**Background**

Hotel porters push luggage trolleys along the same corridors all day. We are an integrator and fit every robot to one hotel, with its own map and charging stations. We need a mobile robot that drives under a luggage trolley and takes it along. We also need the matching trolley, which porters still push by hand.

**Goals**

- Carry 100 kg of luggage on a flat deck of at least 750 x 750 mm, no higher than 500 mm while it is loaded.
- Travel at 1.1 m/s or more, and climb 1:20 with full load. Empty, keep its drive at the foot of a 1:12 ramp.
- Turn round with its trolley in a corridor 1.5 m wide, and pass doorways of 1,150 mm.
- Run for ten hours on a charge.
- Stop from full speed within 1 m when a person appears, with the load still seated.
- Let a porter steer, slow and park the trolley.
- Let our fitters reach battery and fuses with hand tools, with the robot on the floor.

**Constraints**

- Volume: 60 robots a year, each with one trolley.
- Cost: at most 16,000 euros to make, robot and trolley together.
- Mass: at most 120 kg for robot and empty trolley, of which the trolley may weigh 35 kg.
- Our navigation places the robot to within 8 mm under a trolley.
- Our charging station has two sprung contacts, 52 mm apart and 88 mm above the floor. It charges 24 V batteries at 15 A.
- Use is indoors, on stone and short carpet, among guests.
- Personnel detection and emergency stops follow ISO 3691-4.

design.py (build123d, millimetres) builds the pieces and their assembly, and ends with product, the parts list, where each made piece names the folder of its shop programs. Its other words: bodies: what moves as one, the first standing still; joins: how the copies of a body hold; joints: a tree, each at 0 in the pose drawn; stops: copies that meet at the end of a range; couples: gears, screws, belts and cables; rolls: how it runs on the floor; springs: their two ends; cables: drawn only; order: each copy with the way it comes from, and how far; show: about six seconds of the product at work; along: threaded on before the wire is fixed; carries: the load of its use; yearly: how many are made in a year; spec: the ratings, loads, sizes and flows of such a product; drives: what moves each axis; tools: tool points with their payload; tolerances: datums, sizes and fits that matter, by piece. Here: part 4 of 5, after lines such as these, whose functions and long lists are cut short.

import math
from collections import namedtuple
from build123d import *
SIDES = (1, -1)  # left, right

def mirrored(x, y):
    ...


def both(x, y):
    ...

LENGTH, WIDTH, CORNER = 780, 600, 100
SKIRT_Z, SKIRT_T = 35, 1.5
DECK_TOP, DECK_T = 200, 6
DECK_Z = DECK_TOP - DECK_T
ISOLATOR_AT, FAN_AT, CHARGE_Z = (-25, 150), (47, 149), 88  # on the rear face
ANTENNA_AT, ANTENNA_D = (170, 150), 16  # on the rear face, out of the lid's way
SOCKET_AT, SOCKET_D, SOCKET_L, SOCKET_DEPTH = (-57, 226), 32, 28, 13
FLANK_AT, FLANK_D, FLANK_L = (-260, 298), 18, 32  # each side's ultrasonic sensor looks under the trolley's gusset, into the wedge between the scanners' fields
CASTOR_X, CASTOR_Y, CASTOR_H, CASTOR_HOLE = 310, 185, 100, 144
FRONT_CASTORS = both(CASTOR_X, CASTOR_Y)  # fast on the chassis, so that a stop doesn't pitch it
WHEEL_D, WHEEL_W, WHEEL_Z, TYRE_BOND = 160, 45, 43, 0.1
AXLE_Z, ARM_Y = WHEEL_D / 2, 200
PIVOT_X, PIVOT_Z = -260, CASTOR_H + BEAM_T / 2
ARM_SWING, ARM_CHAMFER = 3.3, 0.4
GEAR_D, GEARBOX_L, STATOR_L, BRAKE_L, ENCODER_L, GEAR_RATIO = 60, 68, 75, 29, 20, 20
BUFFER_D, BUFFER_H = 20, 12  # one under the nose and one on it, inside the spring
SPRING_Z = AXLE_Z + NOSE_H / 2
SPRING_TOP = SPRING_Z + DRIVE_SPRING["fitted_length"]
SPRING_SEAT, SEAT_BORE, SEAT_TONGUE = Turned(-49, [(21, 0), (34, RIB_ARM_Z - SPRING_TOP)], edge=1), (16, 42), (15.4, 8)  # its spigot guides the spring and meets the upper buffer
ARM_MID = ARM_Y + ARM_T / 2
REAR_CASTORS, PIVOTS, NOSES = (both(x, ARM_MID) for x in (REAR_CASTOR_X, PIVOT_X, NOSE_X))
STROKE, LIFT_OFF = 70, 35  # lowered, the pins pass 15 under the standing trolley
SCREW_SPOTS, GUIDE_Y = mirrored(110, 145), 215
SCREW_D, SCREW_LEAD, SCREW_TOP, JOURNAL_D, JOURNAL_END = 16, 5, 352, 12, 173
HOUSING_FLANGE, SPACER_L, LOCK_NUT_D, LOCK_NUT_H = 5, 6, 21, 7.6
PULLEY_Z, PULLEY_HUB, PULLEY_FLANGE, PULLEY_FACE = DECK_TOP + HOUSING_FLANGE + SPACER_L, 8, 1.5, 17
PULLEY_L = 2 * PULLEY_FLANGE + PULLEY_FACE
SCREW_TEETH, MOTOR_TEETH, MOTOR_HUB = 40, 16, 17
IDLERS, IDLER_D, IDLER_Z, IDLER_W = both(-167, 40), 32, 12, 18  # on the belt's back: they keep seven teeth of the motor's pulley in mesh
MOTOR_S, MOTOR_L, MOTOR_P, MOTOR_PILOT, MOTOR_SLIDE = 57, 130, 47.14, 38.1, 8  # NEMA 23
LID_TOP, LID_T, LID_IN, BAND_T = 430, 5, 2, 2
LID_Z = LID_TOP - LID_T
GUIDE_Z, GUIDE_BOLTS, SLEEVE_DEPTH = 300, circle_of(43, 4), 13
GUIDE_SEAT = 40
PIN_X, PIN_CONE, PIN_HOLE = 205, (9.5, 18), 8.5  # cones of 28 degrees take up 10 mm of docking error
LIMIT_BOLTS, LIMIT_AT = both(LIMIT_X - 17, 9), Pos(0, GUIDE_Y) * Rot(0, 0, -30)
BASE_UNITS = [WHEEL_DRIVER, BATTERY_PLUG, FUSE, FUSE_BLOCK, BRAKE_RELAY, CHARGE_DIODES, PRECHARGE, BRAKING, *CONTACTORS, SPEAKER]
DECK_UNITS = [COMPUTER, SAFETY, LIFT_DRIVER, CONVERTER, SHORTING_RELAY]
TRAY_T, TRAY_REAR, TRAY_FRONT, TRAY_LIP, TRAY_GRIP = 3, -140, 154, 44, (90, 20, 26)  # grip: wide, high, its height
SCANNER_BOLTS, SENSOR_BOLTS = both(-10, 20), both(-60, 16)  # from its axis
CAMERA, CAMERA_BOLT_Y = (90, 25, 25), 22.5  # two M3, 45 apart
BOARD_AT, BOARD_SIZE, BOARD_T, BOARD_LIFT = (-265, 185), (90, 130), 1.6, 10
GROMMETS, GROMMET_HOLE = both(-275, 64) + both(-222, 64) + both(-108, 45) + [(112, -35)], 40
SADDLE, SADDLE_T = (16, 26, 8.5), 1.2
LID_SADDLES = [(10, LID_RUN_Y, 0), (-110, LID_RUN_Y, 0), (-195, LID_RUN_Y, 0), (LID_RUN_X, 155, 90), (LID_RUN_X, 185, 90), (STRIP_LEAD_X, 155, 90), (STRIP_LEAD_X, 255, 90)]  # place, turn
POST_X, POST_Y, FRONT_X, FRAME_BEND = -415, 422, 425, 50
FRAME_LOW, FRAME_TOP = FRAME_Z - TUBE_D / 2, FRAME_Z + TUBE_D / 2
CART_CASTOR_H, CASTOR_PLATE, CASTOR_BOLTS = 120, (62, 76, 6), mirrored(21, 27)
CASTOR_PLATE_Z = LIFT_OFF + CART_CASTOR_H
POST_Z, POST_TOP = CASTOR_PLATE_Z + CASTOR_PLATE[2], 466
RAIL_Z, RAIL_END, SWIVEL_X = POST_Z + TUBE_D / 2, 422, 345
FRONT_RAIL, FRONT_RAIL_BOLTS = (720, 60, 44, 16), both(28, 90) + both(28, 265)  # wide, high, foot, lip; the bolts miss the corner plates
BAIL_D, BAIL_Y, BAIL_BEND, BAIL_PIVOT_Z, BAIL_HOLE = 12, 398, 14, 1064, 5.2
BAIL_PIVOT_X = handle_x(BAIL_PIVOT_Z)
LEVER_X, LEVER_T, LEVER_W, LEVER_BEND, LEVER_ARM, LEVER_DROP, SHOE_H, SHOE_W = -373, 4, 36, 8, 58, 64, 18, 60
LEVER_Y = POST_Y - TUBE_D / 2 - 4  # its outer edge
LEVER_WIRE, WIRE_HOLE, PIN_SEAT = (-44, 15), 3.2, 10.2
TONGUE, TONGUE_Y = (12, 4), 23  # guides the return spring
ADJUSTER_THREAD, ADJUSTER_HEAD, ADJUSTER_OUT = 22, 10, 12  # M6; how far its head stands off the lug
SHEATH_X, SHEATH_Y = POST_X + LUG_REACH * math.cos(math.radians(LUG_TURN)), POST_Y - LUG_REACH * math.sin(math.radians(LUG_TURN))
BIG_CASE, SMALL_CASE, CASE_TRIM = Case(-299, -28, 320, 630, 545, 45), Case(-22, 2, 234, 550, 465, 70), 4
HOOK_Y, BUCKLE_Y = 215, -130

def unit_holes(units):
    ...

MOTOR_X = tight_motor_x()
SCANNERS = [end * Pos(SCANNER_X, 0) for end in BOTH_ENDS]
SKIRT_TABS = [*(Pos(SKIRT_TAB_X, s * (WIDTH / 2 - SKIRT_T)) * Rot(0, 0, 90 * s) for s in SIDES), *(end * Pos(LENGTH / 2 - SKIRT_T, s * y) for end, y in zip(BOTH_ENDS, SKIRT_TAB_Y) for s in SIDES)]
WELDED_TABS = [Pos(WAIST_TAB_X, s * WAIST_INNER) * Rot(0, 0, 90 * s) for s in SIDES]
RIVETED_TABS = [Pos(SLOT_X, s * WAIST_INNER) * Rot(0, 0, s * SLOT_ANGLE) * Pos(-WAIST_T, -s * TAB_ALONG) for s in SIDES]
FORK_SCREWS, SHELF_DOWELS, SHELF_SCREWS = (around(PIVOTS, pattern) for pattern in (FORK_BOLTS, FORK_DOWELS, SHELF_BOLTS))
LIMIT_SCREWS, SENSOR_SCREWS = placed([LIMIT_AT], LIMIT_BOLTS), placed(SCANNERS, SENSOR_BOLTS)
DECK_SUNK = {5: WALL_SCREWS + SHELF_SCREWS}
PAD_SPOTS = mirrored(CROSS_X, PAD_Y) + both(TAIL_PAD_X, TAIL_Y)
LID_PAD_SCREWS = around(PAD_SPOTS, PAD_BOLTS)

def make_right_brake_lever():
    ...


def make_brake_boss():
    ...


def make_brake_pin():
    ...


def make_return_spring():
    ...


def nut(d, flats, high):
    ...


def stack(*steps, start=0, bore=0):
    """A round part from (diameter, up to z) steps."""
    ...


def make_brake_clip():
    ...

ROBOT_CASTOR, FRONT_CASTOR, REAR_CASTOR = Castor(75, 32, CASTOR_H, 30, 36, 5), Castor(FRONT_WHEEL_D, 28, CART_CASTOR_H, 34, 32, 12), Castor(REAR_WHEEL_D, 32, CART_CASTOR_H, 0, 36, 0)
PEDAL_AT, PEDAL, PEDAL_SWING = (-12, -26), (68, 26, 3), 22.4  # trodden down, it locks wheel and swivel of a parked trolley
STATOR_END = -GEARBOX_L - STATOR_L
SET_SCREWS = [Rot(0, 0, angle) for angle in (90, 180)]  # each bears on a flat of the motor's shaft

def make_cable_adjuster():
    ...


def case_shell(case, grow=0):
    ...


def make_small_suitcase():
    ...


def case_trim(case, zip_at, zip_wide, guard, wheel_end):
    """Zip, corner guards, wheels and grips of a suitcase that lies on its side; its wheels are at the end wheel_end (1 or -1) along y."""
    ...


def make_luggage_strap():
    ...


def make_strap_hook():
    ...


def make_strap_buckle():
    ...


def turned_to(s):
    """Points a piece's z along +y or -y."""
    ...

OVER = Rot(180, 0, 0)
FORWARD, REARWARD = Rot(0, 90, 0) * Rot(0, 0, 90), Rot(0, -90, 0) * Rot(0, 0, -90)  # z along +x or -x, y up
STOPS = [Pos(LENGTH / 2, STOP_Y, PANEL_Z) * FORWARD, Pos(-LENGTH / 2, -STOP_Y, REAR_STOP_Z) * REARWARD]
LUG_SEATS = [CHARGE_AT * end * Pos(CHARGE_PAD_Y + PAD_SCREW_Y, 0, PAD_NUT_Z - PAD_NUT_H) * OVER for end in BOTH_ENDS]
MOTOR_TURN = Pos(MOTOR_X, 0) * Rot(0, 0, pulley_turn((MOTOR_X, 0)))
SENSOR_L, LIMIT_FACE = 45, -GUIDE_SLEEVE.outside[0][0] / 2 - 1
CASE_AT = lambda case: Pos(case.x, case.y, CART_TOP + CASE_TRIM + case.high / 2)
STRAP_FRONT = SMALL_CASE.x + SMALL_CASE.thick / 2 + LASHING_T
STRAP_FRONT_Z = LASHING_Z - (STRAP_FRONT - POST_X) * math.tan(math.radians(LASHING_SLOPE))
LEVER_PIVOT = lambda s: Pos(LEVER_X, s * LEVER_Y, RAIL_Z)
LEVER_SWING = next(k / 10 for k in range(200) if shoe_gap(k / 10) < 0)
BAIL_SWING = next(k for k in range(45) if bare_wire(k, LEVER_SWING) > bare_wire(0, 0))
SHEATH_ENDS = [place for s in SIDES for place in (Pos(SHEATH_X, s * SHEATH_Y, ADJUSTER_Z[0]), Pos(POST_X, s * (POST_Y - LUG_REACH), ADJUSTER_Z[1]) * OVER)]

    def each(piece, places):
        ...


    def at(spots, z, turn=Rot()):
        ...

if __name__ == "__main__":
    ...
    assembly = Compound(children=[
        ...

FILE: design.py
        LEVER_PIVOT(-1) * make_right_brake_lever(),  # Right brake lever-1
        *each(make_brake_boss(), [LEVER_PIVOT(s) * turned_to(-s) for s in SIDES]),  # Brake boss
        *each(make_brake_pin(), [LEVER_PIVOT(s) * turned_to(-s) for s in SIDES]),  # Brake pin
        *each(make_brake_clip(), [LEVER_PIVOT(s) * turned_to(-s) * Pos(0, 0, LEVER_W + 0.22) for s in SIDES]),  # Brake clip
        *each(make_return_spring(), at(both(POST_X + CASTOR_PLATE[0] / 2, POST_Y - TONGUE_Y), POST_Z - CASTOR_PLATE[2] / 2, FORWARD)),  # Return spring
        *each(make_cable_adjuster(), SHEATH_ENDS),  # Cable adjuster
        *each(nut(6, 10, 3), [end * Pos(0, 0, -ADJUSTER_OUT) for end in SHEATH_ENDS]),  # Adjuster nut
        *each(stack((7, 8)), [LEVER_PIVOT(s) * Pos(LEVER_WIRE[0], -s * LEVER_WIRE[1], LEVER_BEND) * OVER for s in SIDES]),  # Wire nipple
        CASE_AT(BIG_CASE) * case_shell(BIG_CASE),  # Large suitcase-1
        CASE_AT(BIG_CASE) * case_trim(BIG_CASE, 5, 70, (100, 45, 115), -1),  # Large suitcase trim-1
        CASE_AT(SMALL_CASE) * make_small_suitcase(),  # Small suitcase-1
        CASE_AT(SMALL_CASE) * case_trim(SMALL_CASE, 12, 40, (62, 40, 150), 1),  # Small suitcase trim-1
        Pos() * make_luggage_strap(),  # Luggage strap-1
        Pos(STRAP_FRONT, HOOK_Y, STRAP_FRONT_Z + 8) * make_strap_hook(),  # Strap hook-1
        Pos(STRAP_FRONT, BUCKLE_Y, STRAP_FRONT_Z - 6) * make_strap_buckle(),  # Strap buckle-1
    ])


# ======== The product
def n(name, *numbers):
    """Copies by their numbers."""
    return [f"{name}-{k}" for k in numbers]


def upto(name, last, first=1):
    return n(name, *range(first, last + 1))


def made(name, material, finish, **more):
    return {name: {"folder": name.lower().replace(" ", "_"), "material": material, "finish": finish, **more}}


def bought(name, what, material=None, finish=None, grams=None, **more):
    return {name: {"bought": what, **{key: value for key, value in dict(material=material, finish=finish, grams=grams).items() if value}, **more}}


def thread(male, d, pitch, z0, z1, spots=((0, 0),)):
    return [{"male": male, "d": d, "pitch": pitch, "from": [x, y, z0], "to": [x, y, z1]} for x, y in spots]


STEEL, TUBING, PLATE, BAR, STAINLESS, CUTTING = "mild steel S235", "structural steel S355", "aluminium 5052-H32", "aluminium 6061-T6", "stainless steel 304", "stainless steel 303"
RED, BLACK, GREEN = "#d62a14 paint", "#1c1a1a paint", "#4f8a5c paint"
GEAR_MOTOR = "brushless planetary gear motor 24 V 200 W, 3000 rpm, gearbox 60 mm 20:1, 11.5 N m, with spring brake 0.64 N m and 512-line safety encoder with two outputs"
LIFT_MOTOR = "brushless motor NEMA 23, 24 V 190 W, 0.6 N m, 3000 rpm, shaft 8 with two flats, with spring brake 2 N m and encoder"
BALL_SCREW = "ball screw and nut 16 x 5, thread 121 long, keyed journal 12"
IDLER = "belt idler, smooth, 32 x 18, on ball bearings, stud M8"
STOP_BUTTON = "mushroom emergency stop for a 22 mm hole, latching, 2 NC contacts 24 V 3 A"
RESET_BUTTON, RELEASE_SWITCH = "push button for a 22 mm hole, momentary, blue, 1 NO contact 24 V 3 A", "key switch for a 22 mm hole, three positions, one with spring return, 2 NO and 1 NC contacts 30 V 3 A"
STEM_CASTOR, PLATE_CASTOR, FIXED_CASTOR = "swivel castor, stem M12 x 25, polyurethane 75 x 32, 120 kg", "swivel castor with total-lock brake, top plate 60 x 70, rubber 80 x 28, 70 kg", "fixed castor, top plate 60 x 70, rubber 100 x 32, 80 kg"
ISOLATOR, FAN, SOCKET = "battery isolator switch 32 V 100 A, M22, with key", "axial fan 80 x 80 x 25, 24 V 2.4 W, 64 m3/h", "flush charging socket M32, 2-pole, 30 V 20 A, with a pilot switch (2 NC) that the plug opens"
SCREW_BEARING_NAME, LASHING = "sealed angular contact ball bearing 7001, 12 x 28 x 8", "lashing strap 25 mm with buckle and hook"

pieces = {}

for entry in [
    *(made(name, STEEL, BLACK) for name in ("Base plate", "Chassis wall", "Castor bracket", "Fork rib", "Fork shelf", "Spring rib", "Spring seat")),
    *(made(name, STEEL, "zinc steel") for name in ("Battery strap", "Sensor bracket", "Limit bracket", "Bearing cap")),
    *(made(name, BAR, "aluminium") for name in ("Castor post", "Pivot fork", "Swing arm", "Castor beam", "Bearing ring", "Wheel hub", "Screw housing", "Nut sleeve", "Guide sleeve", "Handle spigot")),
    *(made(name, CUTTING, "stainless steel") for name in ("Pivot pin", "Shaft spacer", "Screw spacer", "Guide post", "Stop washer", "Locating pin")),
    *(made(name, PLATE, BLACK) for name in ("Deck", "Battery tray", "Waist", "Slot ceiling", "Slot wall", "Rear slot ceiling", "Rear slot wall", "Waist tab")),
    *(made(name, PLATE, GREEN) for name in ("Lid plate", "Lid band", "Lid rib", "Cross rib")),
    *(made(name, STAINLESS, "brushed stainless steel") for name in ("Front skirt", "Rear skirt", "Skirt tab", "Skirt tongue", "Camera bracket")),
    *(made(name, TUBING, RED) for name in ("Trolley frame", "Rear tube", "Cross tube", "Tail tube", "Trolley post", "Low rail", "Strut", "Socket plate", "Brake bail", "Left brake lever", "Right brake lever")),
    *(made(name, STEEL, RED) for name in ("Gusset", "Rear panel", "Front corner plate", "Rear corner plate", "Deck bearer", "Front castor plate", "Rear castor plate", "Brake boss", "Brake pin")),
    made("Post lug", STEEL, RED, folder="cable_lug"), made("Handle lug", STEEL, BLACK, folder="cable_lug"),
    made("Handle", TUBING, BLACK), made("Bail stop", STEEL, BLACK), made("Trolley deck", PLATE, "#3a3c38 paint"), made("Front rail", PLATE, RED),
    made("Wheel shaft", "steel C45", "blackened steel"), made("Return spring", "spring steel", "spring steel"), made("Drive spring", "spring steel", "spring steel"),
    made("Stop cup", "acetal (POM)", "#f0c814 plastic"), made("Charge block", "acetal (POM)", "black plastic"), made("Charge pad", "copper", "nickel"),
    made("Lid pad", "acetal (POM)", "black plastic"), made("Control board", "FR4", "green"),
    *(bought(name, what) for name, what in {  # every screw without a lock nut goes in with medium thread locker, which isn't drawn
        "Fork screw": "ISO10642 M6x16", "Wheel screw": "ISO4762 M6x18", "Gearbox screw": "ISO4762 M5x20", "Beam screw": "ISO4762 M8x45", "Beam dowel": "ISO2338 6x16", "Base unit screw": "ISO4762 M4x8", "Camera screw": "ISO4762 M3x5",
        "Sensor screw": "ISO7380 M4x10", "Lamp nut": "ISO4035 M12x1", "Pad nut": "ISO4032 M4", "Fork dowel": "ISO2338 6x12", "Sleeve dowel": "ISO2338 5x12", "Strap screw": "ISO10642 M4x8", "Lid pad screw": "ISO10642 M3x8", "Deck screw": "ISO10642 M5x12",
        "Housing screw": "ISO7380 M4x14", "Motor washer": "ISO7089 M5", "Idler nut": "ISO7040 M8", "Nut screw": "ISO4762 M5x20", "Motor screw": "ISO4762 M5x16", "Set screw": "ISO4026 M4x5", "Guide screw": "ISO4762 M8x25",
        "Stop screw": "ISO7380 M8x16", "Limit nut": "ISO4035 M8x1", "Deck unit screw": "ISO4762 M4x10", "Board screw": "ISO4762 M3x6", "Side rivet": "RIVET 4x4", "Tab rivet": "RIVET 4x4", "Waist screw": "ISO7380 M4x8",
        "Lid screw": "ISO7380 M5x16", "Pin screw": "ISO7380 M8x16", "Cart sensor nut": "ISO4035 M12x1", "Handle screw": "ISO7380 M6x16", "Tray screw": "ISO7380 M4x8", "Castor washer": "ISO7089 M6", "Adjuster nut": "ISO4035 M6",
        "Wall nut": "CLINCH M5", "Front rail nut": "CLINCH M5", "Front rail screw": "ISO7380 M5x10", "Corner nut": "CLINCH M5", "Strap nut": "CLINCH M4", "Fan nut": "ISO10511 M4", "Eye screw": "ISO7380 M4x20", "Eye nut": "ISO10511 M4",
        "Bail screw": "ISO7380 M5x50", "Bail nut": "ISO7040 M5", "Brake clip": "DIN6799 8", "Wheel bearing inner": "BEARING 6005", "Wheel bearing outer": "BEARING 6005"}.items()),
    bought("Black deck screw", "ISO10642 M5x10", finish="blackened steel"), bought("Bright deck screw", "ISO7380 M5x12", finish="zinc steel"), bought("Castor screw", "ISO7380 M6x10", finish="zinc steel"),
    bought("Skirt nut", "CLINCH M4", "stainless steel 420", "stainless steel"),  # the hardened kind, for stainless sheet
    bought("Pad screw", "ISO10642 M4x30", "brass", "nickel"), bought("Rear screw", "ISO7380 M4x16", "stainless steel", "stainless steel"), bought("Skirt screw", "ISO7380 M4x12", finish="blackened steel"),
    bought("Bright skirt screw", "ISO7380 M4x12", finish="zinc steel"), bought("Post screw", "ISO7380 M8x20", finish="blackened steel"), bought("Deck washer", "large washer ISO 7093 M5, 5.3 x 15 x 1.2", "steel", "zinc steel", 1.5),
    bought("Pad sleeve", "round spacer M4 x 16, bore 4.3, outside 7, brass", "brass", "nickel", 3.3), bought("Pad washer", "large washer ISO 7093 M4, 4.3 x 12 x 1", "brass", "nickel", 0.8),
    bought("Ring lug", "crimp ring terminal M4 for 2.5 mm2", "copper", "tin", 1.5),
    bought("Castor head", STEM_CASTOR, "zinc steel", "zinc steel", 85, threads=thread(True, 12, 1.75, 0, 25)), bought("Castor fork", STEM_CASTOR, "zinc steel", "zinc steel", 125), bought("Castor wheel", STEM_CASTOR, "polyurethane", "grey rubber", 155),
    bought("Front castor head", PLATE_CASTOR, "zinc steel", "zinc steel", 150), bought("Front castor fork", PLATE_CASTOR, "zinc steel", "zinc steel", 150), bought("Front castor wheel", PLATE_CASTOR, "rubber", "#5c5c5e rubber", 130),
    bought("Front castor pedal", PLATE_CASTOR, "zinc steel", "zinc steel", 55),
    bought("Rear castor fork", FIXED_CASTOR, "zinc steel", "zinc steel", 210), bought("Rear castor wheel", FIXED_CASTOR, "rubber", "#6a6a6c rubber", 210),
    bought("Pivot circlip", "shaft circlip DIN 471 12 x 1, groove 11.5 x 1.1", "spring steel", "blackened spring steel", 0.5),
    bought("Shaft circlip", "shaft circlip DIN 471 25 x 1.2, groove 23.9 x 1.3", "spring steel", "blackened spring steel", 1.8),
    bought("Cup circlip", "shaft circlip DIN 471 70 x 2.5, groove 67 x 2.65", "spring steel", "blackened spring steel", 22),
    bought("Pivot bush", "flanged plain bush 12 x 14 x 12, flange 20, plastic", "filled pa6 with solid lubricant", "dark grey plastic", 0.9),
    bought("Guide bush", "flanged plain bush 20 x 23 x 16.5, flange 30, plastic", "filled pa6 with solid lubricant", "dark grey plastic", 3),
    bought("Tyre", "polyurethane tread 160 x 45, bore 130, 92 Shore A", "polyurethane rubber", "#8a8478 rubber", 480),
    bought("Drive gearbox", GEAR_MOTOR, "steel", "grey steel", 750), bought("Drive output", GEAR_MOTOR, "steel", "bright steel", 400), bought("Drive stator", GEAR_MOTOR, "aluminium", "black paint", 850),
    bought("Drive rotor", GEAR_MOTOR, "steel", "bright steel", 330), bought("Drive brake", GEAR_MOTOR, "steel", "zinc steel", 400), bought("Drive encoder", GEAR_MOTOR, "pa6", "black plastic", 60),
    bought("Buffer", "rubber buffer 20 x 12, one stud M6 x 9", "rubber", "black rubber", 11, threads=thread(True, 6, 1, 0, -9)),
    bought("Lift buffer", "polyurethane buffer ring 19.5 x 32 x 5, 90 Shore A", "polyurethane rubber", "#8a8478 rubber", 3),
    bought("Wheel driver", "two-channel brushless motor driver 18 to 36 V, 2 x 30 A peak, CAN, with STO, logic supply and braking chopper", "aluminium", "#26456e paint", 480),
    bought("Lift driver", "brushless motor driver 18 to 36 V, 20 A peak, CAN, with STO, logic supply and two limit inputs", "aluminium", "#26456e paint", 170),
    bought("Main fuse", "fuse holder with MIDI fuse 32 V 40 A", "pa6", "black plastic", 45),
    bought("Fuse block", "three-way blade fuse block 32 V, with fuses of 20 A, 10 A and 3 A", "pa6", "black plastic", 40),
    bought("Charge diodes", "ideal diode module, two inputs, 60 V 30 A, with a current-limited 24 V output that shows a live input", "aluminium", "#26456e paint", 60),
    bought("Battery foam", "self-adhesive EPDM foam strip 200 x 40 x 3", "foam", "black foam", 4),
    bought("Brake relay", "safety relay module 24 V, two circuits with force-guided contacts 6 A, release inputs and coil suppressors", "pa6", "yellow plastic", 60),
    bought("Shorting relay", "power relay on a flange, three changeover contacts 30 V 25 A, coil 24 V 2 W with suppressor", "pa6", "grey plastic", 90),
    bought("Converter", "DC/DC converter 18 to 36 V in, 24 V 150 W out, common minus", "aluminium", "aluminium", 190),
    bought("Precharge resistor", "power resistor 22 ohm 25 W, aluminium housed", "aluminium", "aluminium", 35), bought("Braking resistor", "power resistor 2.2 ohm 50 W, 10-fold for 2 s, aluminium housed", "aluminium", "aluminium", 35),
    bought("Battery plug", "blind-mate drawer connector, 2 power and 4 signal contacts, keyed, touch-safe, 60 V 80 A", "pa6", "grey plastic", 70),
    *(bought(name, "self-adhesive cable saddle 16 x 26, nylon", "pa6", "black plastic", 1) for name in ("Cable saddle", "Wall saddle", "Waist saddle", "Lid saddle")),
    bought("Contactor", "DC contactor 48 V 100 A, coil 24 V 3 W, with mirror contact", "pa6", "grey plastic", 190),
    bought("Speaker", "boxed loudspeaker 50 mm, 8 ohm 2 W", "ABS", "black plastic", 60),
    bought("Battery", "lithium iron phosphate battery 25.6 V 40 Ah, with BMS protection, thermistor, coulomb counter, CAN, internal fuse 60 A and drawer socket", "ABS", "#2d5aa0 plastic", 9000),
    bought("Laser scanner", "safety laser scanner 24 V 4 W, 270 degrees, Ethernet, switched fields, two OSSD outputs", "aluminium", "#2c2c34 plastic", 250, threads=thread(False, 4, 0.7, 0, 9, SCANNER_BOLTS)),
    bought("Depth camera", "stereo depth camera 90 x 25 x 25, USB 5 V 3 W", "aluminium", "#3c3a38 plastic", 72, threads=[{"male": False, "d": 3, "pitch": 0.5, "from": [0, s * CAMERA_BOLT_Y, 0], "to": [4, s * CAMERA_BOLT_Y, 0]} for s in SIDES]),
    bought("Stop button body", STOP_BUTTON, "pa6", "black plastic", 14, threads=thread(True, 22, 1.5, -13, -0.5)), bought("Stop button head", STOP_BUTTON, "pa6", "red plastic", 14),
    bought("Stop button nut", STOP_BUTTON, "pa6", "grey plastic", 4, threads=thread(False, 22, 1.5, 0, 6)), bought("Stop button contacts", STOP_BUTTON, "pa6", "grey plastic", 28),
    bought("Reset button body", RESET_BUTTON, "pa6", "black plastic", 22, threads=thread(True, 22, 1, 0, -12)), bought("Reset button cap", RESET_BUTTON, "pa6", "blue plastic", 2),
    bought("Release switch", RELEASE_SWITCH, "pa6", "black plastic", 30, threads=thread(True, 22, 1, 0, -12)), bought("Release key", RELEASE_SWITCH, "brass", "nickel", 15),
    bought("Operator nut", "hex lock nut M22x1, 26 across flats, 2.5 high", "brass", "nickel", 4, threads=thread(False, 22, 1, 0, 2.5)),
    bought("Fan filter", "dust filter for an 80 mm fan, mesh in a frame 80 x 80 x 3", "pa6", "black plastic", 8),
    bought("Status lamp", "panel indicator lamp 12 mm, LED, 24 V DC, white", "brass", "white plastic", 12, threads=thread(True, 12, 1, 0, -20)),
    bought("Isolator", ISOLATOR, "pa6", "black plastic", 110, threads=thread(True, 22, 1, 0, 10)), bought("Isolator key", ISOLATOR, "pa6", "red plastic", 8),
    bought("Isolator nut", "hex lock nut M22x1, 26 across flats, 2.5 high", "brass", "nickel", 4, threads=thread(False, 22, 1, 0, 2.5)),
    bought("Fan frame", FAN, "pbt, glass-filled", "black plastic", 44), bought("Fan rotor", FAN, "pbt, glass-filled", "dark grey plastic", 30),
    bought("Grommet", "rubber grommet for a 40 mm hole, 40 x 32, 6 mm panel", "rubber", "black rubber", 8, flexible=True),
    bought("Screw bearing inner", SCREW_BEARING_NAME, "bearing steel", "bright steel", 7), bought("Screw bearing outer", SCREW_BEARING_NAME, "bearing steel", "bright steel", 15),
    bought("Ball screw", BALL_SCREW, "bearing steel", "bright steel", 230, threads=thread(True, SCREW_D, SCREW_LEAD, PULLEY_Z + PULLEY_L, SCREW_TOP) + thread(True, JOURNAL_D, 1, JOURNAL_END, JOURNAL_END + 13)),
    bought("Ball nut", BALL_SCREW, "bearing steel", "grey steel", 190, threads=thread(False, SCREW_D, SCREW_LEAD, -10, 32)),
    bought("Screw lock nut", "self-locking bearing nut M12x1, 21 x 7.6, nylon insert", "steel", "zinc steel", 11, threads=thread(False, JOURNAL_D, 1, 0, LOCK_NUT_H)),
    bought("Screw pulley", "timing pulley HTD 5M, 40 teeth, 15 mm belt, bore 12, keyway, no hub", "aluminium 6061", "aluminium", 160),
    bought("Motor pulley", "timing pulley HTD 5M, 16 teeth, 15 mm belt, bore 8", "aluminium 6061", "aluminium", 24,
           threads=[{"male": False, "d": 4, "pitch": 0.7, **{end: list((way * Pos(r, 0, PULLEY_HUB / 2)).position) for end, r in (("from", MOTOR_HUB / 2), ("to", 4))}} for way in SET_SCREWS]),
    bought("Idler stud", IDLER, "steel", "zinc steel", 35, threads=thread(True, 8, 1.25, -4, -17)), bought("Idler roller", IDLER, "steel", "bright steel", 70),
    bought("Lift belt", "timing belt round-tooth 5 mm, 15 wide, endless, 1350 long, 270 teeth", "rubber", "black rubber", 70, flexible=True),
    bought("Lift motor", LIFT_MOTOR, "aluminium", "black paint", 1300, threads=thread(False, 5, 0.8, 0, -12, mirrored(MOTOR_P / 2, MOTOR_P / 2))), bought("Lift rotor", LIFT_MOTOR, "steel", "bright steel", 310),
    bought("Limit sensor", "inductive proximity sensor M8 x 45, 24 V, PNP, 2 mm on all metals", "stainless steel", "nickel", 14, threads=thread(True, 8, 1, 0, SENSOR_L)),
    bought("Cart sensor", "inductive proximity sensor M12 x 45, 24 V, PNP, 4 mm", "brass", "nickel", 25, threads=thread(True, 12, 1, 0, SENSOR_L)),
    bought("Computer", "fanless computer 24 V 25 W, wide-range input, 3 x Ethernet, USB, 2 x CAN, RS-232, Wi-Fi", "aluminium", "dark grey paint", 900),
    bought("Safety controller", "programmable safety controller 24 V 4 W, Ethernet, two encoder inputs, 24 safe inputs, 8 safe outputs 2 A", "pa6", "yellow plastic", 380),
    bought("Standoff", "brass board pillar M3, 10 high, with a stud of 6", "brass", "brass", 2.2, threads=thread(True, 3, 0.5, 0, -6) + thread(False, 3, 0.5, BOARD_LIFT, BOARD_LIFT - 6)),
    bought("Charge socket", SOCKET, "brass", "nickel", 70, threads=thread(True, SOCKET_D, 1.5, 0, -20)), bought("Socket insert", SOCKET, "pa6", "black plastic", 10),
    bought("Socket nut", "hex lock nut M32x1.5, 36 across flats, 4 high", "brass", "nickel", 10, threads=thread(False, SOCKET_D, 1.5, 0, 4)),
    bought("Flank sensor", "safety ultrasonic sensor M18, flush, 24 V 1 W, lobe 34 x 10 degrees, range 1 m, two OSSD outputs", "pa6", "black plastic", 20, threads=thread(True, FLANK_D, 1, 0, -20)),
    bought("Flank sensor nut", "hex lock nut M18x1, 24 across flats, 4 high", "brass", "nickel", 8, threads=thread(False, FLANK_D, 1, 0, 4)),
    bought("Antenna", "Wi-Fi puck antenna 26 mm, stud M16", "ABS", "black plastic", 16, threads=thread(True, ANTENNA_D, 1.5, 0, -14)),
    bought("Antenna nut", "hex lock nut M16x1.5, 19 across flats, 2.8 high", "brass", "nickel", 3, threads=thread(False, ANTENNA_D, 1.5, 0, 2.8)),
    bought("Light strip", "addressable LED light strip 24 V 12 W in an opal silicone edge profile 7 x 12", "silicone", "#eef2ff plastic", 240, flexible=True),
    bought("Rail plug", "ribbed end plug for round tube 25 x 2", "polyethylene", "black plastic", 2.9, flexible=True),
    bought("Bail spacer", "round spacer M5 x 5, bore 5.3, outside 10, nylon", "pa6", "black plastic", 0.3),
    bought("Cable adjuster", "Bowden cable adjuster M6 x 32", "steel", "blackened steel", 7, threads=thread(True, 6, 1, 0, -ADJUSTER_THREAD)), bought("Wire nipple", "screw nipple 7 x 8 for a 1.5 mm Bowden wire", "brass", "nickel", 2),
    bought("Wire eye", "swaged eye for a 1.5 mm Bowden wire, hole 4.3", "steel", "zinc steel", 0.8),
    bought("Large suitcase", "hard suitcase, large", "ABS", "#6c685e plastic", 3400, prop=True), bought("Large suitcase trim", "hard suitcase, large", "pa6", "#222222 plastic", 1200, prop=True),
    bought("Small suitcase", "hard suitcase, medium", "ABS", "#b9b8b4 plastic", 2200, prop=True), bought("Small suitcase trim", "hard suitcase, medium", "pa6", "#2c2c2c plastic", 900, prop=True),
    bought("Luggage strap", LASHING, "webbing", "black webbing", 70, flexible=True),
    bought("Strap hook", LASHING, "steel", RED, 30), bought("Strap buckle", LASHING, "pa6", "black plastic", 40),
]:
    pieces.update(entry)

UP, DOWN, AHEAD, BEHIND = [0, 0, 1], [0, 0, -1], [1, 0, 0], [-1, 0, 0]
HANDS = [(1, "left", 1), (2, "right", -1)]  # number of the copy, name, side
CLINCHED = {f"{sheet}-{k}": upto(name, before + count * k, before + count * (k - 1) + 1) for k in (1, 2)  # sheets with their clinch nuts
            for sheet, name, count, before in (("Chassis wall", "Wall nut", 6, 0), ("Front corner plate", "Corner nut", 3, 0), ("Rear corner plate", "Corner nut", 3, 6))}
CLINCHED |= {f"Skirt tab-{k}": n("Skirt nut", k) for k in range(1, 7)} | {"Battery strap-1": upto("Strap nut", 4), "Trolley deck-1": upto("Front rail nut", 4)}
bodies, joints, joins, couples, stops, springs, drives = {"chassis": ["Base plate-1"]}, [], [], [], [], [], []


def joint(name, kind, on, members, at, axis, **more):
    bodies[name] = members
    joints.append({"name": name, "type": kind, "on": on, "moves": name, "at": list(at), "axis": list(axis), **more})


def castor_joints(name, on, piece, k, spot, top, castor):
    x, y = spot
    if castor.offset:
        joint(f"{name} swivel", "hinge", on, n(f"{piece} fork", k), (x, y, top), UP)
    joint(f"{name} wheel", "hinge", f"{name} swivel" if castor.offset else on, n(f"{piece} wheel", k), (x - castor.offset, y, top - castor.high + castor.d / 2), (0, 1, 0))


for k, hand, s in HANDS:
    two = (2 * k - 1, 2 * k)
    joint(f"{hand} arm", "hinge", "chassis", [c for name in ("Swing arm", "Castor beam", "Drive gearbox", "Drive stator", "Drive brake", "Drive encoder") for c in n(name, k)] + n("Castor head", k + 2)
          + [c for name in ("Pivot bush", "Wheel bearing outer", "Bearing ring", "Buffer", "Beam screw", "Beam dowel") for c in n(name, *two)] + upto("Gearbox screw", 4 * k, 4 * k - 3),
          (PIVOT_X, s * ARM_MID, PIVOT_Z), (0, 1, 0), range=[-ARM_SWING, ARM_SWING])
    springs.append({"copy": f"Drive spring-{k}", "from": ["chassis", [*NOSES[k - 1], SPRING_TOP]], "to": [f"{hand} arm", [*NOSES[k - 1], SPRING_Z]]})
    joint(f"{hand} wheel", "hinge", f"{hand} arm", [c for name in ("Wheel shaft", "Shaft spacer", "Shaft circlip", "Wheel hub", "Tyre", "Drive output") for c in n(name, k)] + n("Wheel bearing inner", *two) + upto("Wheel screw", 6 * k, 6 * k - 5),
          (0, s * (ARM_Y + WHEEL_Z + WHEEL_W / 2), AXLE_Z), (0, 1, 0))
    joint(f"{hand} rotor", "hinge", f"{hand} arm", n("Drive rotor", k), (0, s * (ARM_Y + STATOR_END + STATOR_L / 2), AXLE_Z), (0, 1, 0))
    couples.append({"follows": f"{hand} rotor", "drive": f"{hand} wheel", "ratio": GEAR_RATIO, "between": [f"Drive rotor-{k}", f"Drive output-{k}"], "unit": True})
    drives.append({"joint": f"{hand} wheel", "by": [f"Drive stator-{k}", f"Drive rotor-{k}"], "rated": 11.5, "peak": 23, "speed": 900, "brake": True})
    stops += [{"joint": f"{hand} arm", "at": way * ARM_SWING, "between": [f"Buffer-{j}", meets]} for way, j, meets in zip(SIDES, two, ("Base plate-1", f"Spring seat-{k}"))]
    castor_joints(f"castor {k}", "chassis", "Castor", k, FRONT_CASTORS[k - 1], CASTOR_H, ROBOT_CASTOR)
    castor_joints(f"castor {k + 2}", f"{hand} arm", "Castor", k + 2, REAR_CASTORS[k - 1], CASTOR_H, ROBOT_CASTOR)
    joins.append([f"Tyre-{k}", f"Wheel hub-{k}", "glue"])  # the tread is cast and bonded on the primed hub
    joins += [[f"Shaft circlip-{k}", f"Wheel shaft-{k}", "snap"], [f"Pivot circlip-{k}", f"Pivot pin-{k}", "snap"], [f"Chassis wall-{k}", "Base plate-1", "weld"]]
    joins += [[f"{a}-{j}", f"{b}-{k}", "press"] for j in two for a, b in (("Pivot bush", "Castor beam"), ("Beam dowel", "Swing arm"), ("Wheel bearing inner", "Wheel shaft"), ("Fork dowel", "Fork shelf"))]
    joins += [[f"Guide bush-{j}", f"Guide sleeve-{k}", "press"] for j in (k, k + 2)] + [[f"Lift buffer-{k}", f"Guide post-{k}", "press"], [f"Lid rib-{k}", "Lid plate-1", "weld"], [f"Skirt tongue-{k}", "Front skirt-1", "weld"]]
    joins += [[piece, other, "weld"] for piece in (*n("Fork rib", k, k + 2, k + 4), f"Spring rib-{k}", f"Castor bracket-{k}") for other in ("Base plate-1", f"Chassis wall-{k}")]
    joins += [[f"Fork shelf-{k}", rib, "weld"] for rib in n("Fork rib", k, k + 2)] + [[f"Spring seat-{k}", f"Spring rib-{k}", "weld"]]
    joins += [[f"Cross rib-{k}", other, "weld"] for other in ("Lid plate-1", "Lid band-1", *upto("Lid rib", 2))] + [[f"Sleeve dowel-{k + 4}", f"Guide sleeve-{k}", "press"]]
    joint(f"{hand} idler", "hinge", "chassis", n("Idler roller", k), (*IDLERS[k - 1], DECK_TOP + IDLER_Z), UP)

joint("lift", "slide", "chassis", ["Lid plate-1", "Lid band-1", "Light strip-1", *upto("Lid rib", 2), *upto("Cross rib", 2), *upto("Lid screw", 12), *upto("Sleeve dowel", 6),
                                   *upto("Lid pad", len(PAD_SPOTS)), *upto("Lid pad screw", len(LID_PAD_SCREWS)), *upto("Lid saddle", len(LID_SADDLES)), *upto("Locating pin", 2), *upto("Pin screw", 2), *upto("Cart sensor", 2),
                                   *upto("Cart sensor nut", 2), *upto("Ball nut", 4), *upto("Nut screw", 16), *upto("Nut sleeve", 4), *upto("Guide sleeve", 2), *upto("Guide bush", 4)], (0, GUIDE_Y, GUIDE_Z + GUIDE_SEAT / 2), UP, range=[-STROKE, 0])
stops += [{"joint": "lift", "at": 0, "between": ["Guide bush-1", "Stop washer-1"]}, {"joint": "lift", "at": -STROKE, "between": ["Guide bush-3", "Lift buffer-1"]}]
for k, spot in enumerate(SCREW_SPOTS, 1):
    joint(f"screw {k}", "hinge", "chassis", [f"Ball screw-{k}", f"Screw pulley-{k}", f"Screw lock nut-{k}", *n("Screw spacer", k, k + 4), *n("Screw bearing inner", k, k + 4)], (*spot, DECK_TOP), UP)
    joins.append([f"Sleeve dowel-{k}", f"Nut sleeve-{k}", "press"])
joint("lift rotor", "hinge", "chassis", ["Lift rotor-1", "Motor pulley-1", *upto("Set screw", 2)], (MOTOR_X, 0, DECK_Z), UP)
couples += [*({"follows": f"screw {k}", "drive": "lift", "ratio": -360 / SCREW_LEAD, "between": [f"Ball screw-{k}", f"Ball nut-{k}"], "unit": True} for k in (1, 2, 3, 4)),
            *({"follows": f"screw {k}", "drive": "screw 1", "between": [f"Screw pulley-{k}", "Screw pulley-1"], "belt": "Lift belt-1"} for k in (2, 3, 4)),
            *({"follows": f"{hand} idler", "drive": "screw 1", "between": [f"Idler roller-{k}", "Screw pulley-1"], "belt": "Lift belt-1", "crossed": True} for k, hand, _ in HANDS),
            {"follows": "lift rotor", "drive": "screw 1", "between": ["Motor pulley-1", "Screw pulley-1"], "belt": "Lift belt-1"}]
drives.append({"joint": "lift", "by": ["Lift motor-1", "Lift rotor-1"], "rated": 1600, "peak": 3200, "speed": 20, "brake": True})
for k, (name, way) in enumerate((("stop button", BEHIND), ("rear stop button", AHEAD)), 1):
    joint(name, "slide", "chassis", [f"Stop button head-{k}"], STOPS[k - 1].position, way, range=[0, 5])
    stops.append({"joint": name, "at": 5, "between": [f"Stop button head-{k}", f"Stop button body-{k}"]})
    joins.append([f"Cup circlip-{k}", f"Stop cup-{k}", "snap"])
joins += [["Lid band-1", "Lid plate-1", "weld"], ["Light strip-1", "Lid band-1", "glue"], ["Camera bracket-1", "Front skirt-1", "weld"], ["Rear slot wall-1", "Rear slot ceiling-1", "weld"],
          *([f"Skirt tab-{k}", "Front skirt-1" if k < 5 else "Rear skirt-1", "weld"] for k in range(1, 7)), *([c, sheet, "press"] for sheet, nuts in CLINCHED.items() for c in nuts),
          *([c, "Waist-1", "weld"] for c in ("Slot ceiling-1", "Rear slot ceiling-1", *upto("Waist tab", 2))),
          *([c, "Deck-1", "snap"] for c in upto("Grommet", len(GROMMETS))), *([c, "Deck-1", "glue"] for c in upto("Cable saddle", 9)), ["Battery foam-1", "Battery strap-1", "glue"],
          *([c, "Lid plate-1", "glue"] for c in upto("Lid saddle", len(LID_SADDLES))), ["Waist saddle-1", "Waist-1", "glue"], *([c, "Chassis wall-2", "glue"] for c in upto("Wall saddle", 2))]

TROLLEY_PAIRS = ("Cross tube", "Tail tube", "Trolley post", "Low rail", "Strut", "Gusset", "Front corner plate", "Rear corner plate", "Deck bearer", "Front castor plate", "Rear castor plate", "Post lug", "Handle lug", "Rail plug",
                 "Front castor head", "Rear castor fork", "Handle spigot", "Bail screw", "Bail spacer", "Bail nut", "Bail stop", "Brake pin", "Brake clip", "Return spring")
LOAD = ["Large suitcase-1", "Large suitcase trim-1", "Small suitcase-1", "Small suitcase trim-1", "Luggage strap-1", "Strap hook-1", "Strap buckle-1"]
# Set down, the trolley stands 35 above the pads and the robot drives out from under it
joint("trolley", "slide", "lift", ["Trolley frame-1", "Rear tube-1", "Rear panel-1", "Socket plate-1", "Trolley deck-1", "Front rail-1", *upto("Front rail screw", 4), *upto("Front rail nut", 4), "Handle-1", *(c for name in TROLLEY_PAIRS for c in upto(name, 2)), *upto("Castor screw", 16),
                                   *upto("Castor washer", 16), *upto("Corner nut", 12), *upto("Cable adjuster", 4), *upto("Adjuster nut", 4), *upto("Black deck screw", 8), *upto("Bright deck screw", 4), *upto("Deck washer", 4), *upto("Handle screw", 4), *LOAD],
      (PIN_X, 0, FRAME_LOW), UP, range=[0, LID_TOP - LIFT_OFF], lifts_off=True, comes_out=True)
stops.append({"joint": "trolley", "at": 0, "between": ["Cross tube-1", "Lid pad-1"]})
# The bail is a hand brake for the one who pushes; a trolley that is left standing has its two swivel castors locked, and is lifted and set down so
joint("bail", "hinge", "trolley", ["Brake bail-1", *(c for name in ("Eye screw", "Wire eye", "Eye nut") for c in upto(name, 2))], (BAIL_PIVOT_X, BAIL_Y, BAIL_PIVOT_Z), (0, -1, 0), range=[0, BAIL_SWING], holds_by="hand")
stops.append({"joint": "bail", "at": 0, "between": ["Brake bail-1", "Bail stop-1"]})
for k, hand, s in HANDS:
    lever = f"{hand.capitalize()} brake lever-1"
    castor_joints(f"{hand} front", "trolley", "Front castor", k, (SWIVEL_X, s * POST_Y), CASTOR_PLATE_Z, FRONT_CASTOR)
    pedal = f"Front castor pedal-{k}"
    joint(f"{hand} pedal", "hinge", f"{hand} front swivel", [pedal], (SWIVEL_X + PEDAL_AT[0], s * POST_Y, CASTOR_PLATE_Z + PEDAL_AT[1]), (0, -1, 0), range=[0, PEDAL_SWING], holds_by=[pedal, f"Front castor fork-{k}"])
    stops += [{"joint": f"{hand} pedal", "at": at, "between": [pedal, f"Front castor {part}-{k}"]} for at, part in ((0, "fork"), (PEDAL_SWING, "wheel"))]
    castor_joints(f"{hand} rear", "trolley", "Rear castor", k, (POST_X, s * POST_Y), CASTOR_PLATE_Z, REAR_CASTOR)
    joint(f"{hand} brake", "hinge", "trolley", [lever, f"Brake boss-{k}", f"Wire nipple-{k}"], (LEVER_X, s * (LEVER_Y - LEVER_W / 2), RAIL_Z), (0, 1, 0), range=[0, LEVER_SWING])
    couples.append({"follows": f"{hand} brake", "drive": "bail", "ratio": LEVER_SWING / BAIL_SWING, "cable": True})
    stops += [{"joint": f"{hand} brake", "at": 0, "between": [lever, f"Rear castor plate-{k}"]}, {"joint": f"{hand} brake", "at": LEVER_SWING, "between": [lever, f"Rear castor wheel-{k}"]}]
    seat = [s * (POST_Y - TONGUE_Y), POST_Z - CASTOR_PLATE[2] / 2]
    springs.append({"copy": f"Return spring-{k}", "from": ["trolley", [POST_X + CASTOR_PLATE[0] / 2, *seat]], "to": [f"{hand} brake", [LEVER_X + LEVER_BEND, *seat]]})
    joins += [[f"{a}-{k}", b if b[-1].isdigit() else f"{b}-{k}", "weld"] for a, others in {  # MAG fillets, in a jig
        "Cross tube": ["Trolley frame-1", "Socket plate-1", "Deck bearer"], "Trolley post": ["Trolley frame-1", "Rear tube-1", "Low rail", "Rear castor plate", "Post lug", "Rear panel-1"], "Strut": ["Trolley frame-1", "Low rail"],
        "Gusset": ["Trolley frame-1", "Trolley post", "Strut"], "Front corner plate": ["Trolley frame-1"], "Rear corner plate": ["Trolley frame-1"], "Low rail": ["Front castor plate", "Brake pin"],
        "Tail tube": ["Cross tube-2", "Rear tube-1"], "Handle lug": ["Handle-1"], "Bail stop": ["Handle-1"], "Brake boss": [lever]}.items() for b in others]
    joins += [[f"Rail plug-{k}", f"Low rail-{k}", "press"], [f"Brake clip-{k}", f"Brake pin-{k}", "snap"]]
joins += [["Large suitcase trim-1", "Trolley deck-1", "rests"], ["Small suitcase trim-1", "Trolley deck-1", "rests"], ["Luggage strap-1", "Handle-1", "tie"]]


# ---- Order of assembly
def put(copies, way=None, travel=None, **more):
    return {"put": [copies] if isinstance(copies, str) else copies, **({"from": list(way), "travel": travel} if way else {}), **more}


def group(name, steps, way, travel):
    return [{"group": name, "steps": steps}, put(f"@{name}", way, travel)]


def with_nuts(sheet, side, way, travel):
    """Its clinch nuts are pressed in before a sheet is fitted."""
    return group(sheet.lower(), [put(sheet), put(CLINCHED[sheet], side, 8)], way, travel)


def robot_castor(k):
    return put([f"Castor {part}-{k}" for part in ("head", "fork", "wheel")], DOWN, 100)


def drive_module(k, hand, s):
    out, inward, first, second = [0, s, 0], [0, -s, 0], 2 * k - 1, 2 * k
    steps = [
        put(f"Swing arm-{k}"), put(n("Beam dowel", first, second), UP, 15),
        put([f"Wheel bearing inner-{first}", f"Wheel bearing outer-{first}"], inward, 45), put(f"Bearing ring-{first}", inward, 35), put(f"Shaft spacer-{k}", inward, 35),
        put([f"Wheel bearing inner-{second}", f"Wheel bearing outer-{second}"], inward, 30), put(f"Wheel shaft-{k}", out, 45), put(f"Shaft circlip-{k}", inward, 15), put(f"Bearing ring-{second}", inward, 15),
        put([f"Drive {part}-{k}" for part in ("gearbox", "output", "stator", "rotor", "brake", "encoder")], inward, 45), put(upto("Gearbox screw", 4 * k, 4 * k - 3), inward, 200),
        *group(f"{hand} wheel", [put(f"Wheel hub-{k}"), put(f"Tyre-{k}", out, 50)], out, 25), put(upto("Wheel screw", 6 * k, 6 * k - 5), out, 55), put(f"Buffer-{first}", DOWN, 15), put(f"Buffer-{second}", UP, 15),
        *group(f"{hand} beam", [put(f"Castor beam-{k}"), put(f"Pivot bush-{first}", out, 20), put(f"Pivot bush-{second}", inward, 20)], UP, 20), put(n("Beam screw", first, second), UP, 50), robot_castor(k + 2),
        put(f"Pivot fork-{k}", UP, 45), put(f"Pivot pin-{k}", out, 70), put(f"Pivot circlip-{k}", inward, 10)]
    # The spring is tied short on its seat until the rocker is under it
    return [put(f"Drive spring-{k}", path=[[0, 0, SPRING_SEAT.start - 1], [0, s * 100, 0]]), {"group": f"{hand} drive", "steps": steps},
            put(f"@{hand} drive", path=[[0, 0, -BUFFER_H - 2], [0, s * 310, 0]]), put(upto("Fork screw", 4 * k, 4 * k - 3), UP, 25)]


def lift_screw(k):
    return [put(f"Screw housing-{k}", UP, 25), *(put([f"Screw bearing inner-{j}", f"Screw bearing outer-{j}"], UP, 25) for j in (k, k + 4)), put(f"Bearing cap-{k}", UP, 10), put(upto("Housing screw", 4 * k, 4 * k - 3), UP, 20),
            put(f"Screw spacer-{k}", UP, 15), *group(f"spindle {k}", [put([f"Ball screw-{k}", f"Ball nut-{k}"]), put(f"Nut sleeve-{k}", UP, 50), put(f"Sleeve dowel-{k}", UP, 15),
                                                                             put(upto("Nut screw", 4 * k, 4 * k - 3), DOWN, 25), put(f"Screw pulley-{k}", DOWN, 65)], UP, 45),
            put(f"Screw spacer-{k + 4}", DOWN, 20), put(f"Screw lock nut-{k}", DOWN, 15)]


def trolley_side(k, hand, s):
    out, inward = [0, s, 0], [0, -s, 0]
    return [put(f"Strut-{k}", DOWN, 30), put(f"Low rail-{k}", DOWN, 40), put(f"Brake pin-{k}", inward, 35), put(f"Rear castor plate-{k}", DOWN, 15), put(f"Front castor plate-{k}", DOWN, 15), put(f"Gusset-{k}", out, 25),
            put(f"Post lug-{k}", [SHEATH_X - POST_X, s * (SHEATH_Y - POST_Y), 0], 20), put(f"Deck bearer-{k}", UP, 20),
            *with_nuts(f"Front corner plate-{k}", DOWN, UP, 20), *with_nuts(f"Rear corner plate-{k}", DOWN, UP, 20)]


def adjuster(k, way):
    return group(f"adjuster {k}", [put(f"Cable adjuster-{k}"), put(f"Adjuster nut-{k}", [-v for v in way], 20)], way, 15)


def trolley_fittings(k, hand, s):
    inward = [0, -s, 0]
    return [put(f"Rail plug-{k}", AHEAD, 20), put([f"Front castor {part}-{k}" for part in ("head", "fork", "wheel", "pedal")], DOWN, 20), put([f"Rear castor fork-{k}", f"Rear castor wheel-{k}"], DOWN, 20),
            put(f"Return spring-{k}", AHEAD, 20), *group(f"{hand} lever", [put(f"{hand.capitalize()} brake lever-1"), put(f"Brake boss-{k}", inward, 45)], inward, 90), put(f"Brake clip-{k}", BEHIND, 12), put(f"Handle spigot-{k}", UP, 65),
            *adjuster(2 * k - 1, UP), put(f"Wire nipple-{k}", inward, 25)]


def normal_of(tab, sign=1):
    return [round(sign * v, 4) for v in tab.x_axis.direction]


def skirt_tabs(*numbers):
    return [step for k in numbers for step in with_nuts(f"Skirt tab-{k}", DOWN, normal_of(SKIRT_TABS[k - 1], -1), 20)]


def stop_button(k, out, inward):
    return [put(f"Stop cup-{k}", out, 40), put(f"Cup circlip-{k}", inward, 40), put([f"Stop button body-{k}", f"Stop button head-{k}"], out, 50), put(f"Stop button nut-{k}", inward, 20), put(f"Stop button contacts-{k}", inward, 20)]


def scanner(k):
    return group(f"scanner {k}", [put(f"Sensor bracket-{k}"), put(f"Laser scanner-{k}", DOWN, 20), put(n("Sensor screw", 2 * k - 1, 2 * k), UP, 15)], UP, 140)


order = [
    put("Base plate-1"), *(step for k in (1, 2) for step in with_nuts(f"Chassis wall-{k}", DOWN, UP, 20)),
    *(put([*n("Fork rib", k, k + 2, k + 4), f"Spring rib-{k}", f"Castor bracket-{k}"], [0, s, 0], 60) for k, _, s in HANDS), put(upto("Fork shelf", 2), UP, 15), put(upto("Spring seat", 2), DOWN, 15),
    put(upto("Fork dowel", len(SHELF_DOWELS)), UP, 15), put(upto("Castor post", 2), UP, 100), robot_castor(1), robot_castor(2),
    *(step for hand in HANDS for step in drive_module(*hand)),
    put(["Wheel driver-1", "Battery plug-1", "Main fuse-1", "Fuse block-1", "Brake relay-1", "Charge diodes-1", "Precharge resistor-1", "Braking resistor-1", "Contactor-1", "Contactor-2", "Speaker-1"], UP, 170),
    put(upto("Base unit screw", len(unit_holes(BASE_UNITS))), UP, 170), put(upto("Wall saddle", 2), [0, 1, 0], 10),

    *group("deck", [
        put("Deck-1"), put(upto("Grommet", len(GROMMETS)), UP, 15), put(upto("Cable saddle", 5), UP, 10), put(upto("Cable saddle", 9, 6), DOWN, 10), *(step for k in range(1, 5) for step in lift_screw(k)),
        put(["Lift motor-1", "Lift rotor-1"], DOWN, 50), put(upto("Motor washer", 4), UP, 10), put(upto("Motor screw", 4), UP, 25), put("Motor pulley-1", UP, 30),
        *(put(f"Set screw-{k}", normal_of(MOTOR_TURN * way), 10) for k, way in enumerate(SET_SCREWS, 1)), *(put([f"Idler stud-{k}", f"Idler roller-{k}"], UP, 25) for k in (1, 2)), put(upto("Idler nut", 2), DOWN, 15),
        # With their dowels clocked, the four nut sleeves are run to one height on a gauge before the belt is tightened: one tooth is 0.125 of height
        put("Lift belt-1", in_place="wound"),  # the endless belt is dropped over the sleeves with the motor slid forward
        put(upto("Guide post", 2), UP, 20), put(upto("Lift buffer", 2), UP, 125), put(n("Stop washer", 3, 4), DOWN, 10), put(upto("Guide screw", 2), DOWN, 30),
        *(step for k in (1, 2) for step in group(f"guide {k}", [put(f"Guide sleeve-{k}"), put(f"Guide bush-{k}", UP, 110), put(f"Guide bush-{k + 2}", DOWN, 20), put(f"Sleeve dowel-{k + 4}", UP, 15)], UP, 50)),
        put(upto("Stop washer", 2), UP, 90), put(upto("Stop screw", 2), UP, 100)], UP, 180),
    put(upto("Deck screw", len(DECK_SUNK[5])), UP, 20), put(upto("Post screw", 2), UP, 25),
    put(["Limit bracket-1", "Computer-1", "Safety controller-1", "Lift driver-1", "Converter-1", "Shorting relay-1"], UP, 240), put(upto("Deck unit screw", len(LIMIT_SCREWS + unit_holes(DECK_UNITS))), UP, 240),
    put(upto("Limit nut", 2), [0.5, 0.866, 0], 25), put(upto("Limit sensor", 2), normal_of(LIMIT_AT, -1), 25), put(n("Limit nut", 3, 4), normal_of(LIMIT_AT, -1), 35),
    put(upto("Standoff", 4), UP, 15), put("Control board-1", UP, 20), put(upto("Board screw", 4), UP, 15),
    *group("battery", [put("Battery tray-1"), put("Battery-1", UP, 20), *group("strap", [put("Battery strap-1"), put(upto("Strap nut", 4), UP, 8), put("Battery foam-1", DOWN, 10)], UP, 145), put(upto("Strap screw", 4), DOWN, 15)], AHEAD, 340),
    put(upto("Tray screw", 2), path=[[0, 0, TRAY_LIP + 12], [80, 0, 0]]),
    *group("front skirt", [
        put("Front skirt-1"), *skirt_tabs(1, 2, 3, 4), *(put(f"Skirt tongue-{k}", [0, -s, 0], 10) for k, _, s in HANDS), put("Camera bracket-1", BEHIND, 20), put("Depth camera-1", AHEAD, 35), put(upto("Camera screw", 2), BEHIND, 15),
        *stop_button(1, AHEAD, BEHIND), put("Status lamp-1", AHEAD, 35), put("Lamp nut-1", BEHIND, 35)], AHEAD, 670),
    *group("rear skirt", [
        put("Rear skirt-1"), *skirt_tabs(5, 6), *stop_button(2, BEHIND, AHEAD),
        put(["Reset button body-1", "Reset button cap-1"], BEHIND, 45), put(["Release switch-1", "Release key-1"], BEHIND, 45), put(upto("Operator nut", 2), AHEAD, 45), put("Antenna-1", BEHIND, 20), put("Antenna nut-1", AHEAD, 20),
        *group("charge pads", [put("Charge block-1"), put(upto("Pad sleeve", 4), BEHIND, 20), put(upto("Charge pad", 2), BEHIND, 10), put(upto("Pad screw", 4), BEHIND, 35), put(upto("Pad washer", 4), AHEAD, 15),
                               put(upto("Pad nut", 4), AHEAD, 15), put(upto("Ring lug", 2), AHEAD, 12), put(n("Pad nut", 5, 6), AHEAD, 12)], AHEAD, 20),
        put("Isolator-1", AHEAD, 20), put("Isolator nut-1", BEHIND, 15), put("Isolator key-1", BEHIND, 15, turn={"at": [-LENGTH / 2, *ISOLATOR_AT], "axis": AHEAD, "angle": 90}), put("Fan filter-1", AHEAD, 15),
        *group("fan", [put(["Fan frame-1", "Fan rotor-1"]), put(n("Fan nut", 1, 3), UP, 12), put(n("Fan nut", 2, 4), DOWN, 12)], AHEAD, 15), put(upto("Rear screw", 6), BEHIND, 20)], BEHIND, 150),
    put(upto("Skirt screw", 4) + upto("Bright skirt screw", 2), UP, 15),
    *group("waist", [
        put("Waist-1"), put("Slot ceiling-1", UP, 110), put("Rear slot ceiling-1", UP, 110), put("Rear slot wall-1", DOWN, 45), *(put(f"Waist tab-{k}", normal_of(tab, -1), 20) for k, tab in enumerate(WELDED_TABS, 1)),
        *group("slot wall", [put("Slot wall-1"), *(step for k, tab in enumerate(RIVETED_TABS) for step in (put(f"Waist tab-{k + 3}", normal_of(tab, -1), 10), put(upto("Tab rivet", 4 * k + 4, 4 * k + 1), normal_of(tab), 15)))], DOWN, 45),
        put(n("Side rivet", 1, 2), [0, 1, 0], 15), put(n("Side rivet", 3, 4), [0, -1, 0], 15),
        put(["Charge socket-1", "Socket insert-1"], [0, -1, 0], 35), put("Socket nut-1", [0, 1, 0], 35), put("Waist saddle-1", [0, -1, 0], 10),
        *(put(f"{name}-{k}", [0, way * s, 0], 40) for k, _, s in HANDS for name, way in (("Flank sensor", 1), ("Flank sensor nut", -1)))], UP, 235),
    put(upto("Waist screw", 4), UP, 235), *scanner(1), *scanner(2), put(upto("Sensor screw", 8, 5), UP, 140),
    *group("lid", [put("Lid plate-1"), put(upto("Lid rib", 2), DOWN, 15), put(upto("Cross rib", 2), DOWN, 40), put("Lid band-1", DOWN, 115), put("Light strip-1", DOWN, 15), put(upto("Lid saddle", len(LID_SADDLES)), DOWN, 10),
                   put(upto("Lid pad", len(PAD_SPOTS)), UP, 10), put(upto("Lid pad screw", len(LID_PAD_SCREWS)), UP, 12),
                   put(upto("Locating pin", 2), UP, 10), put(upto("Pin screw", 2), DOWN, 120), put(upto("Cart sensor", 2), UP, 50), put(upto("Cart sensor nut", 2), DOWN, 120)], UP, 120),
    put(upto("Lid screw", 12), UP, 25),
    *group("trolley", [
        put("Trolley frame-1"), put("Cross tube-1", BEHIND, 720), put("Cross tube-2", BEHIND, 200), put("Socket plate-1", DOWN, 15), put(upto("Tail tube", 2), DOWN, 30),
        put("Rear tube-1", BEHIND, 20), put(upto("Trolley post", 2), DOWN, 50), put("Rear panel-1", BEHIND, 25),
        *(step for hand in HANDS for step in trolley_side(*hand)), *(step for hand in HANDS for step in trolley_fittings(*hand)), put(upto("Castor washer", 16), DOWN, 10), put(upto("Castor screw", 16), DOWN, 15),
        *with_nuts("Trolley deck-1", DOWN, UP, 70), put(upto("Deck washer", 4), UP, 10), put(upto("Black deck screw", 8) + upto("Bright deck screw", 4), UP, 15),
        put("Front rail-1", UP, 20), put(upto("Front rail screw", 4), UP, 15),
        *group("handle", [put("Handle-1"), put("Handle lug-1", [0, -1, 0], 15), put("Handle lug-2", [0, 1, 0], 15), put("Bail stop-1", [0, -1, 0], 15), put("Bail stop-2", [0, 1, 0], 15), *adjuster(2, DOWN), *adjuster(4, DOWN),
                          *group("bail", [put("Brake bail-1"), *(put(f"{name}-{k}", [0, way * s, 0], 25) for k, _, s in HANDS for name, way in (("Eye screw", 1), ("Wire eye", -1), ("Eye nut", -1)))], UP, 40), put(upto("Bail spacer", 2), BEHIND, 25),
                          put("Bail screw-1", [0, 1, 0], 60), put("Bail screw-2", [0, -1, 0], 60), put("Bail nut-1", [0, -1, 0], 20), put("Bail nut-2", [0, 1, 0], 20)], UP, 65), put(upto("Handle screw", 4), BEHIND, 20)], UP, 330),
    put(LOAD[:2], path=[[0, 0, FRONT_RAIL[1] + 5], [950, 0, 0]]), put(LOAD[2:4], UP, 600), put(LOAD[4], in_place="tied"), put(LOAD[5:], AHEAD, 30),
]


# ---- Cables
def cable(d, finish, *corners, on="chassis"):
    """A cable by the corners of its way, each rounded; a corner on another body starts with that body's name."""
    homes, points = [c[0] if len(c) == 4 else on for c in corners], [Vector(*c[-3:]) for c in corners]
    ways, legs = [(b - a).normalized() for a, b in zip(points, points[1:])], [(b - a).length for a, b in zip(points, points[1:])]
    needs = [0, *(4 * d * math.tan(math.radians(a.get_angle(b)) / 2) + 2 for a, b in zip(ways, ways[1:])), 0]
    stations = [(homes[0], points[0], ways[0])]
    for k in range(1, len(points) - 1):
        back = needs[k] * min(1, legs[k - 1] / (needs[k - 1] + needs[k]), legs[k] / (needs[k] + needs[k + 1]))
        stations += [(homes[k], points[k] - ways[k - 1] * back, ways[k - 1]), (homes[k], points[k] + ways[k] * back, ways[k])]
    stations.append((homes[-1], points[-1], ways[-1]))
    stations = [b for a, b in zip([None, *stations], stations) if not a or (b[1] - a[1]).length > 0.5]
    return {"d": d, "finish": finish, "through": [[home, [round(v, 2) for v in point], [round(v, 4) for v in way]] for home, point, way in stations]}


POWER, RETURN, LEAD, DATA, SAFE = "red rubber", "black rubber", "dark grey rubber", "blue rubber", "yellow rubber"
LEFT, RIGHT, REAR_FACE = [0, 1, 0], [0, -1, 0], SKIRT_T - LENGTH / 2
LID_LEAD_Z = LID_Z - SADDLE[2] / 2
ENDS = {}  # each terminal by its name: the body that it is on, its place, and the way in which its cable leaves


def end(name, place, way, body="chassis"):
    ENDS[name] = body, Vector(*place), Vector(*way)
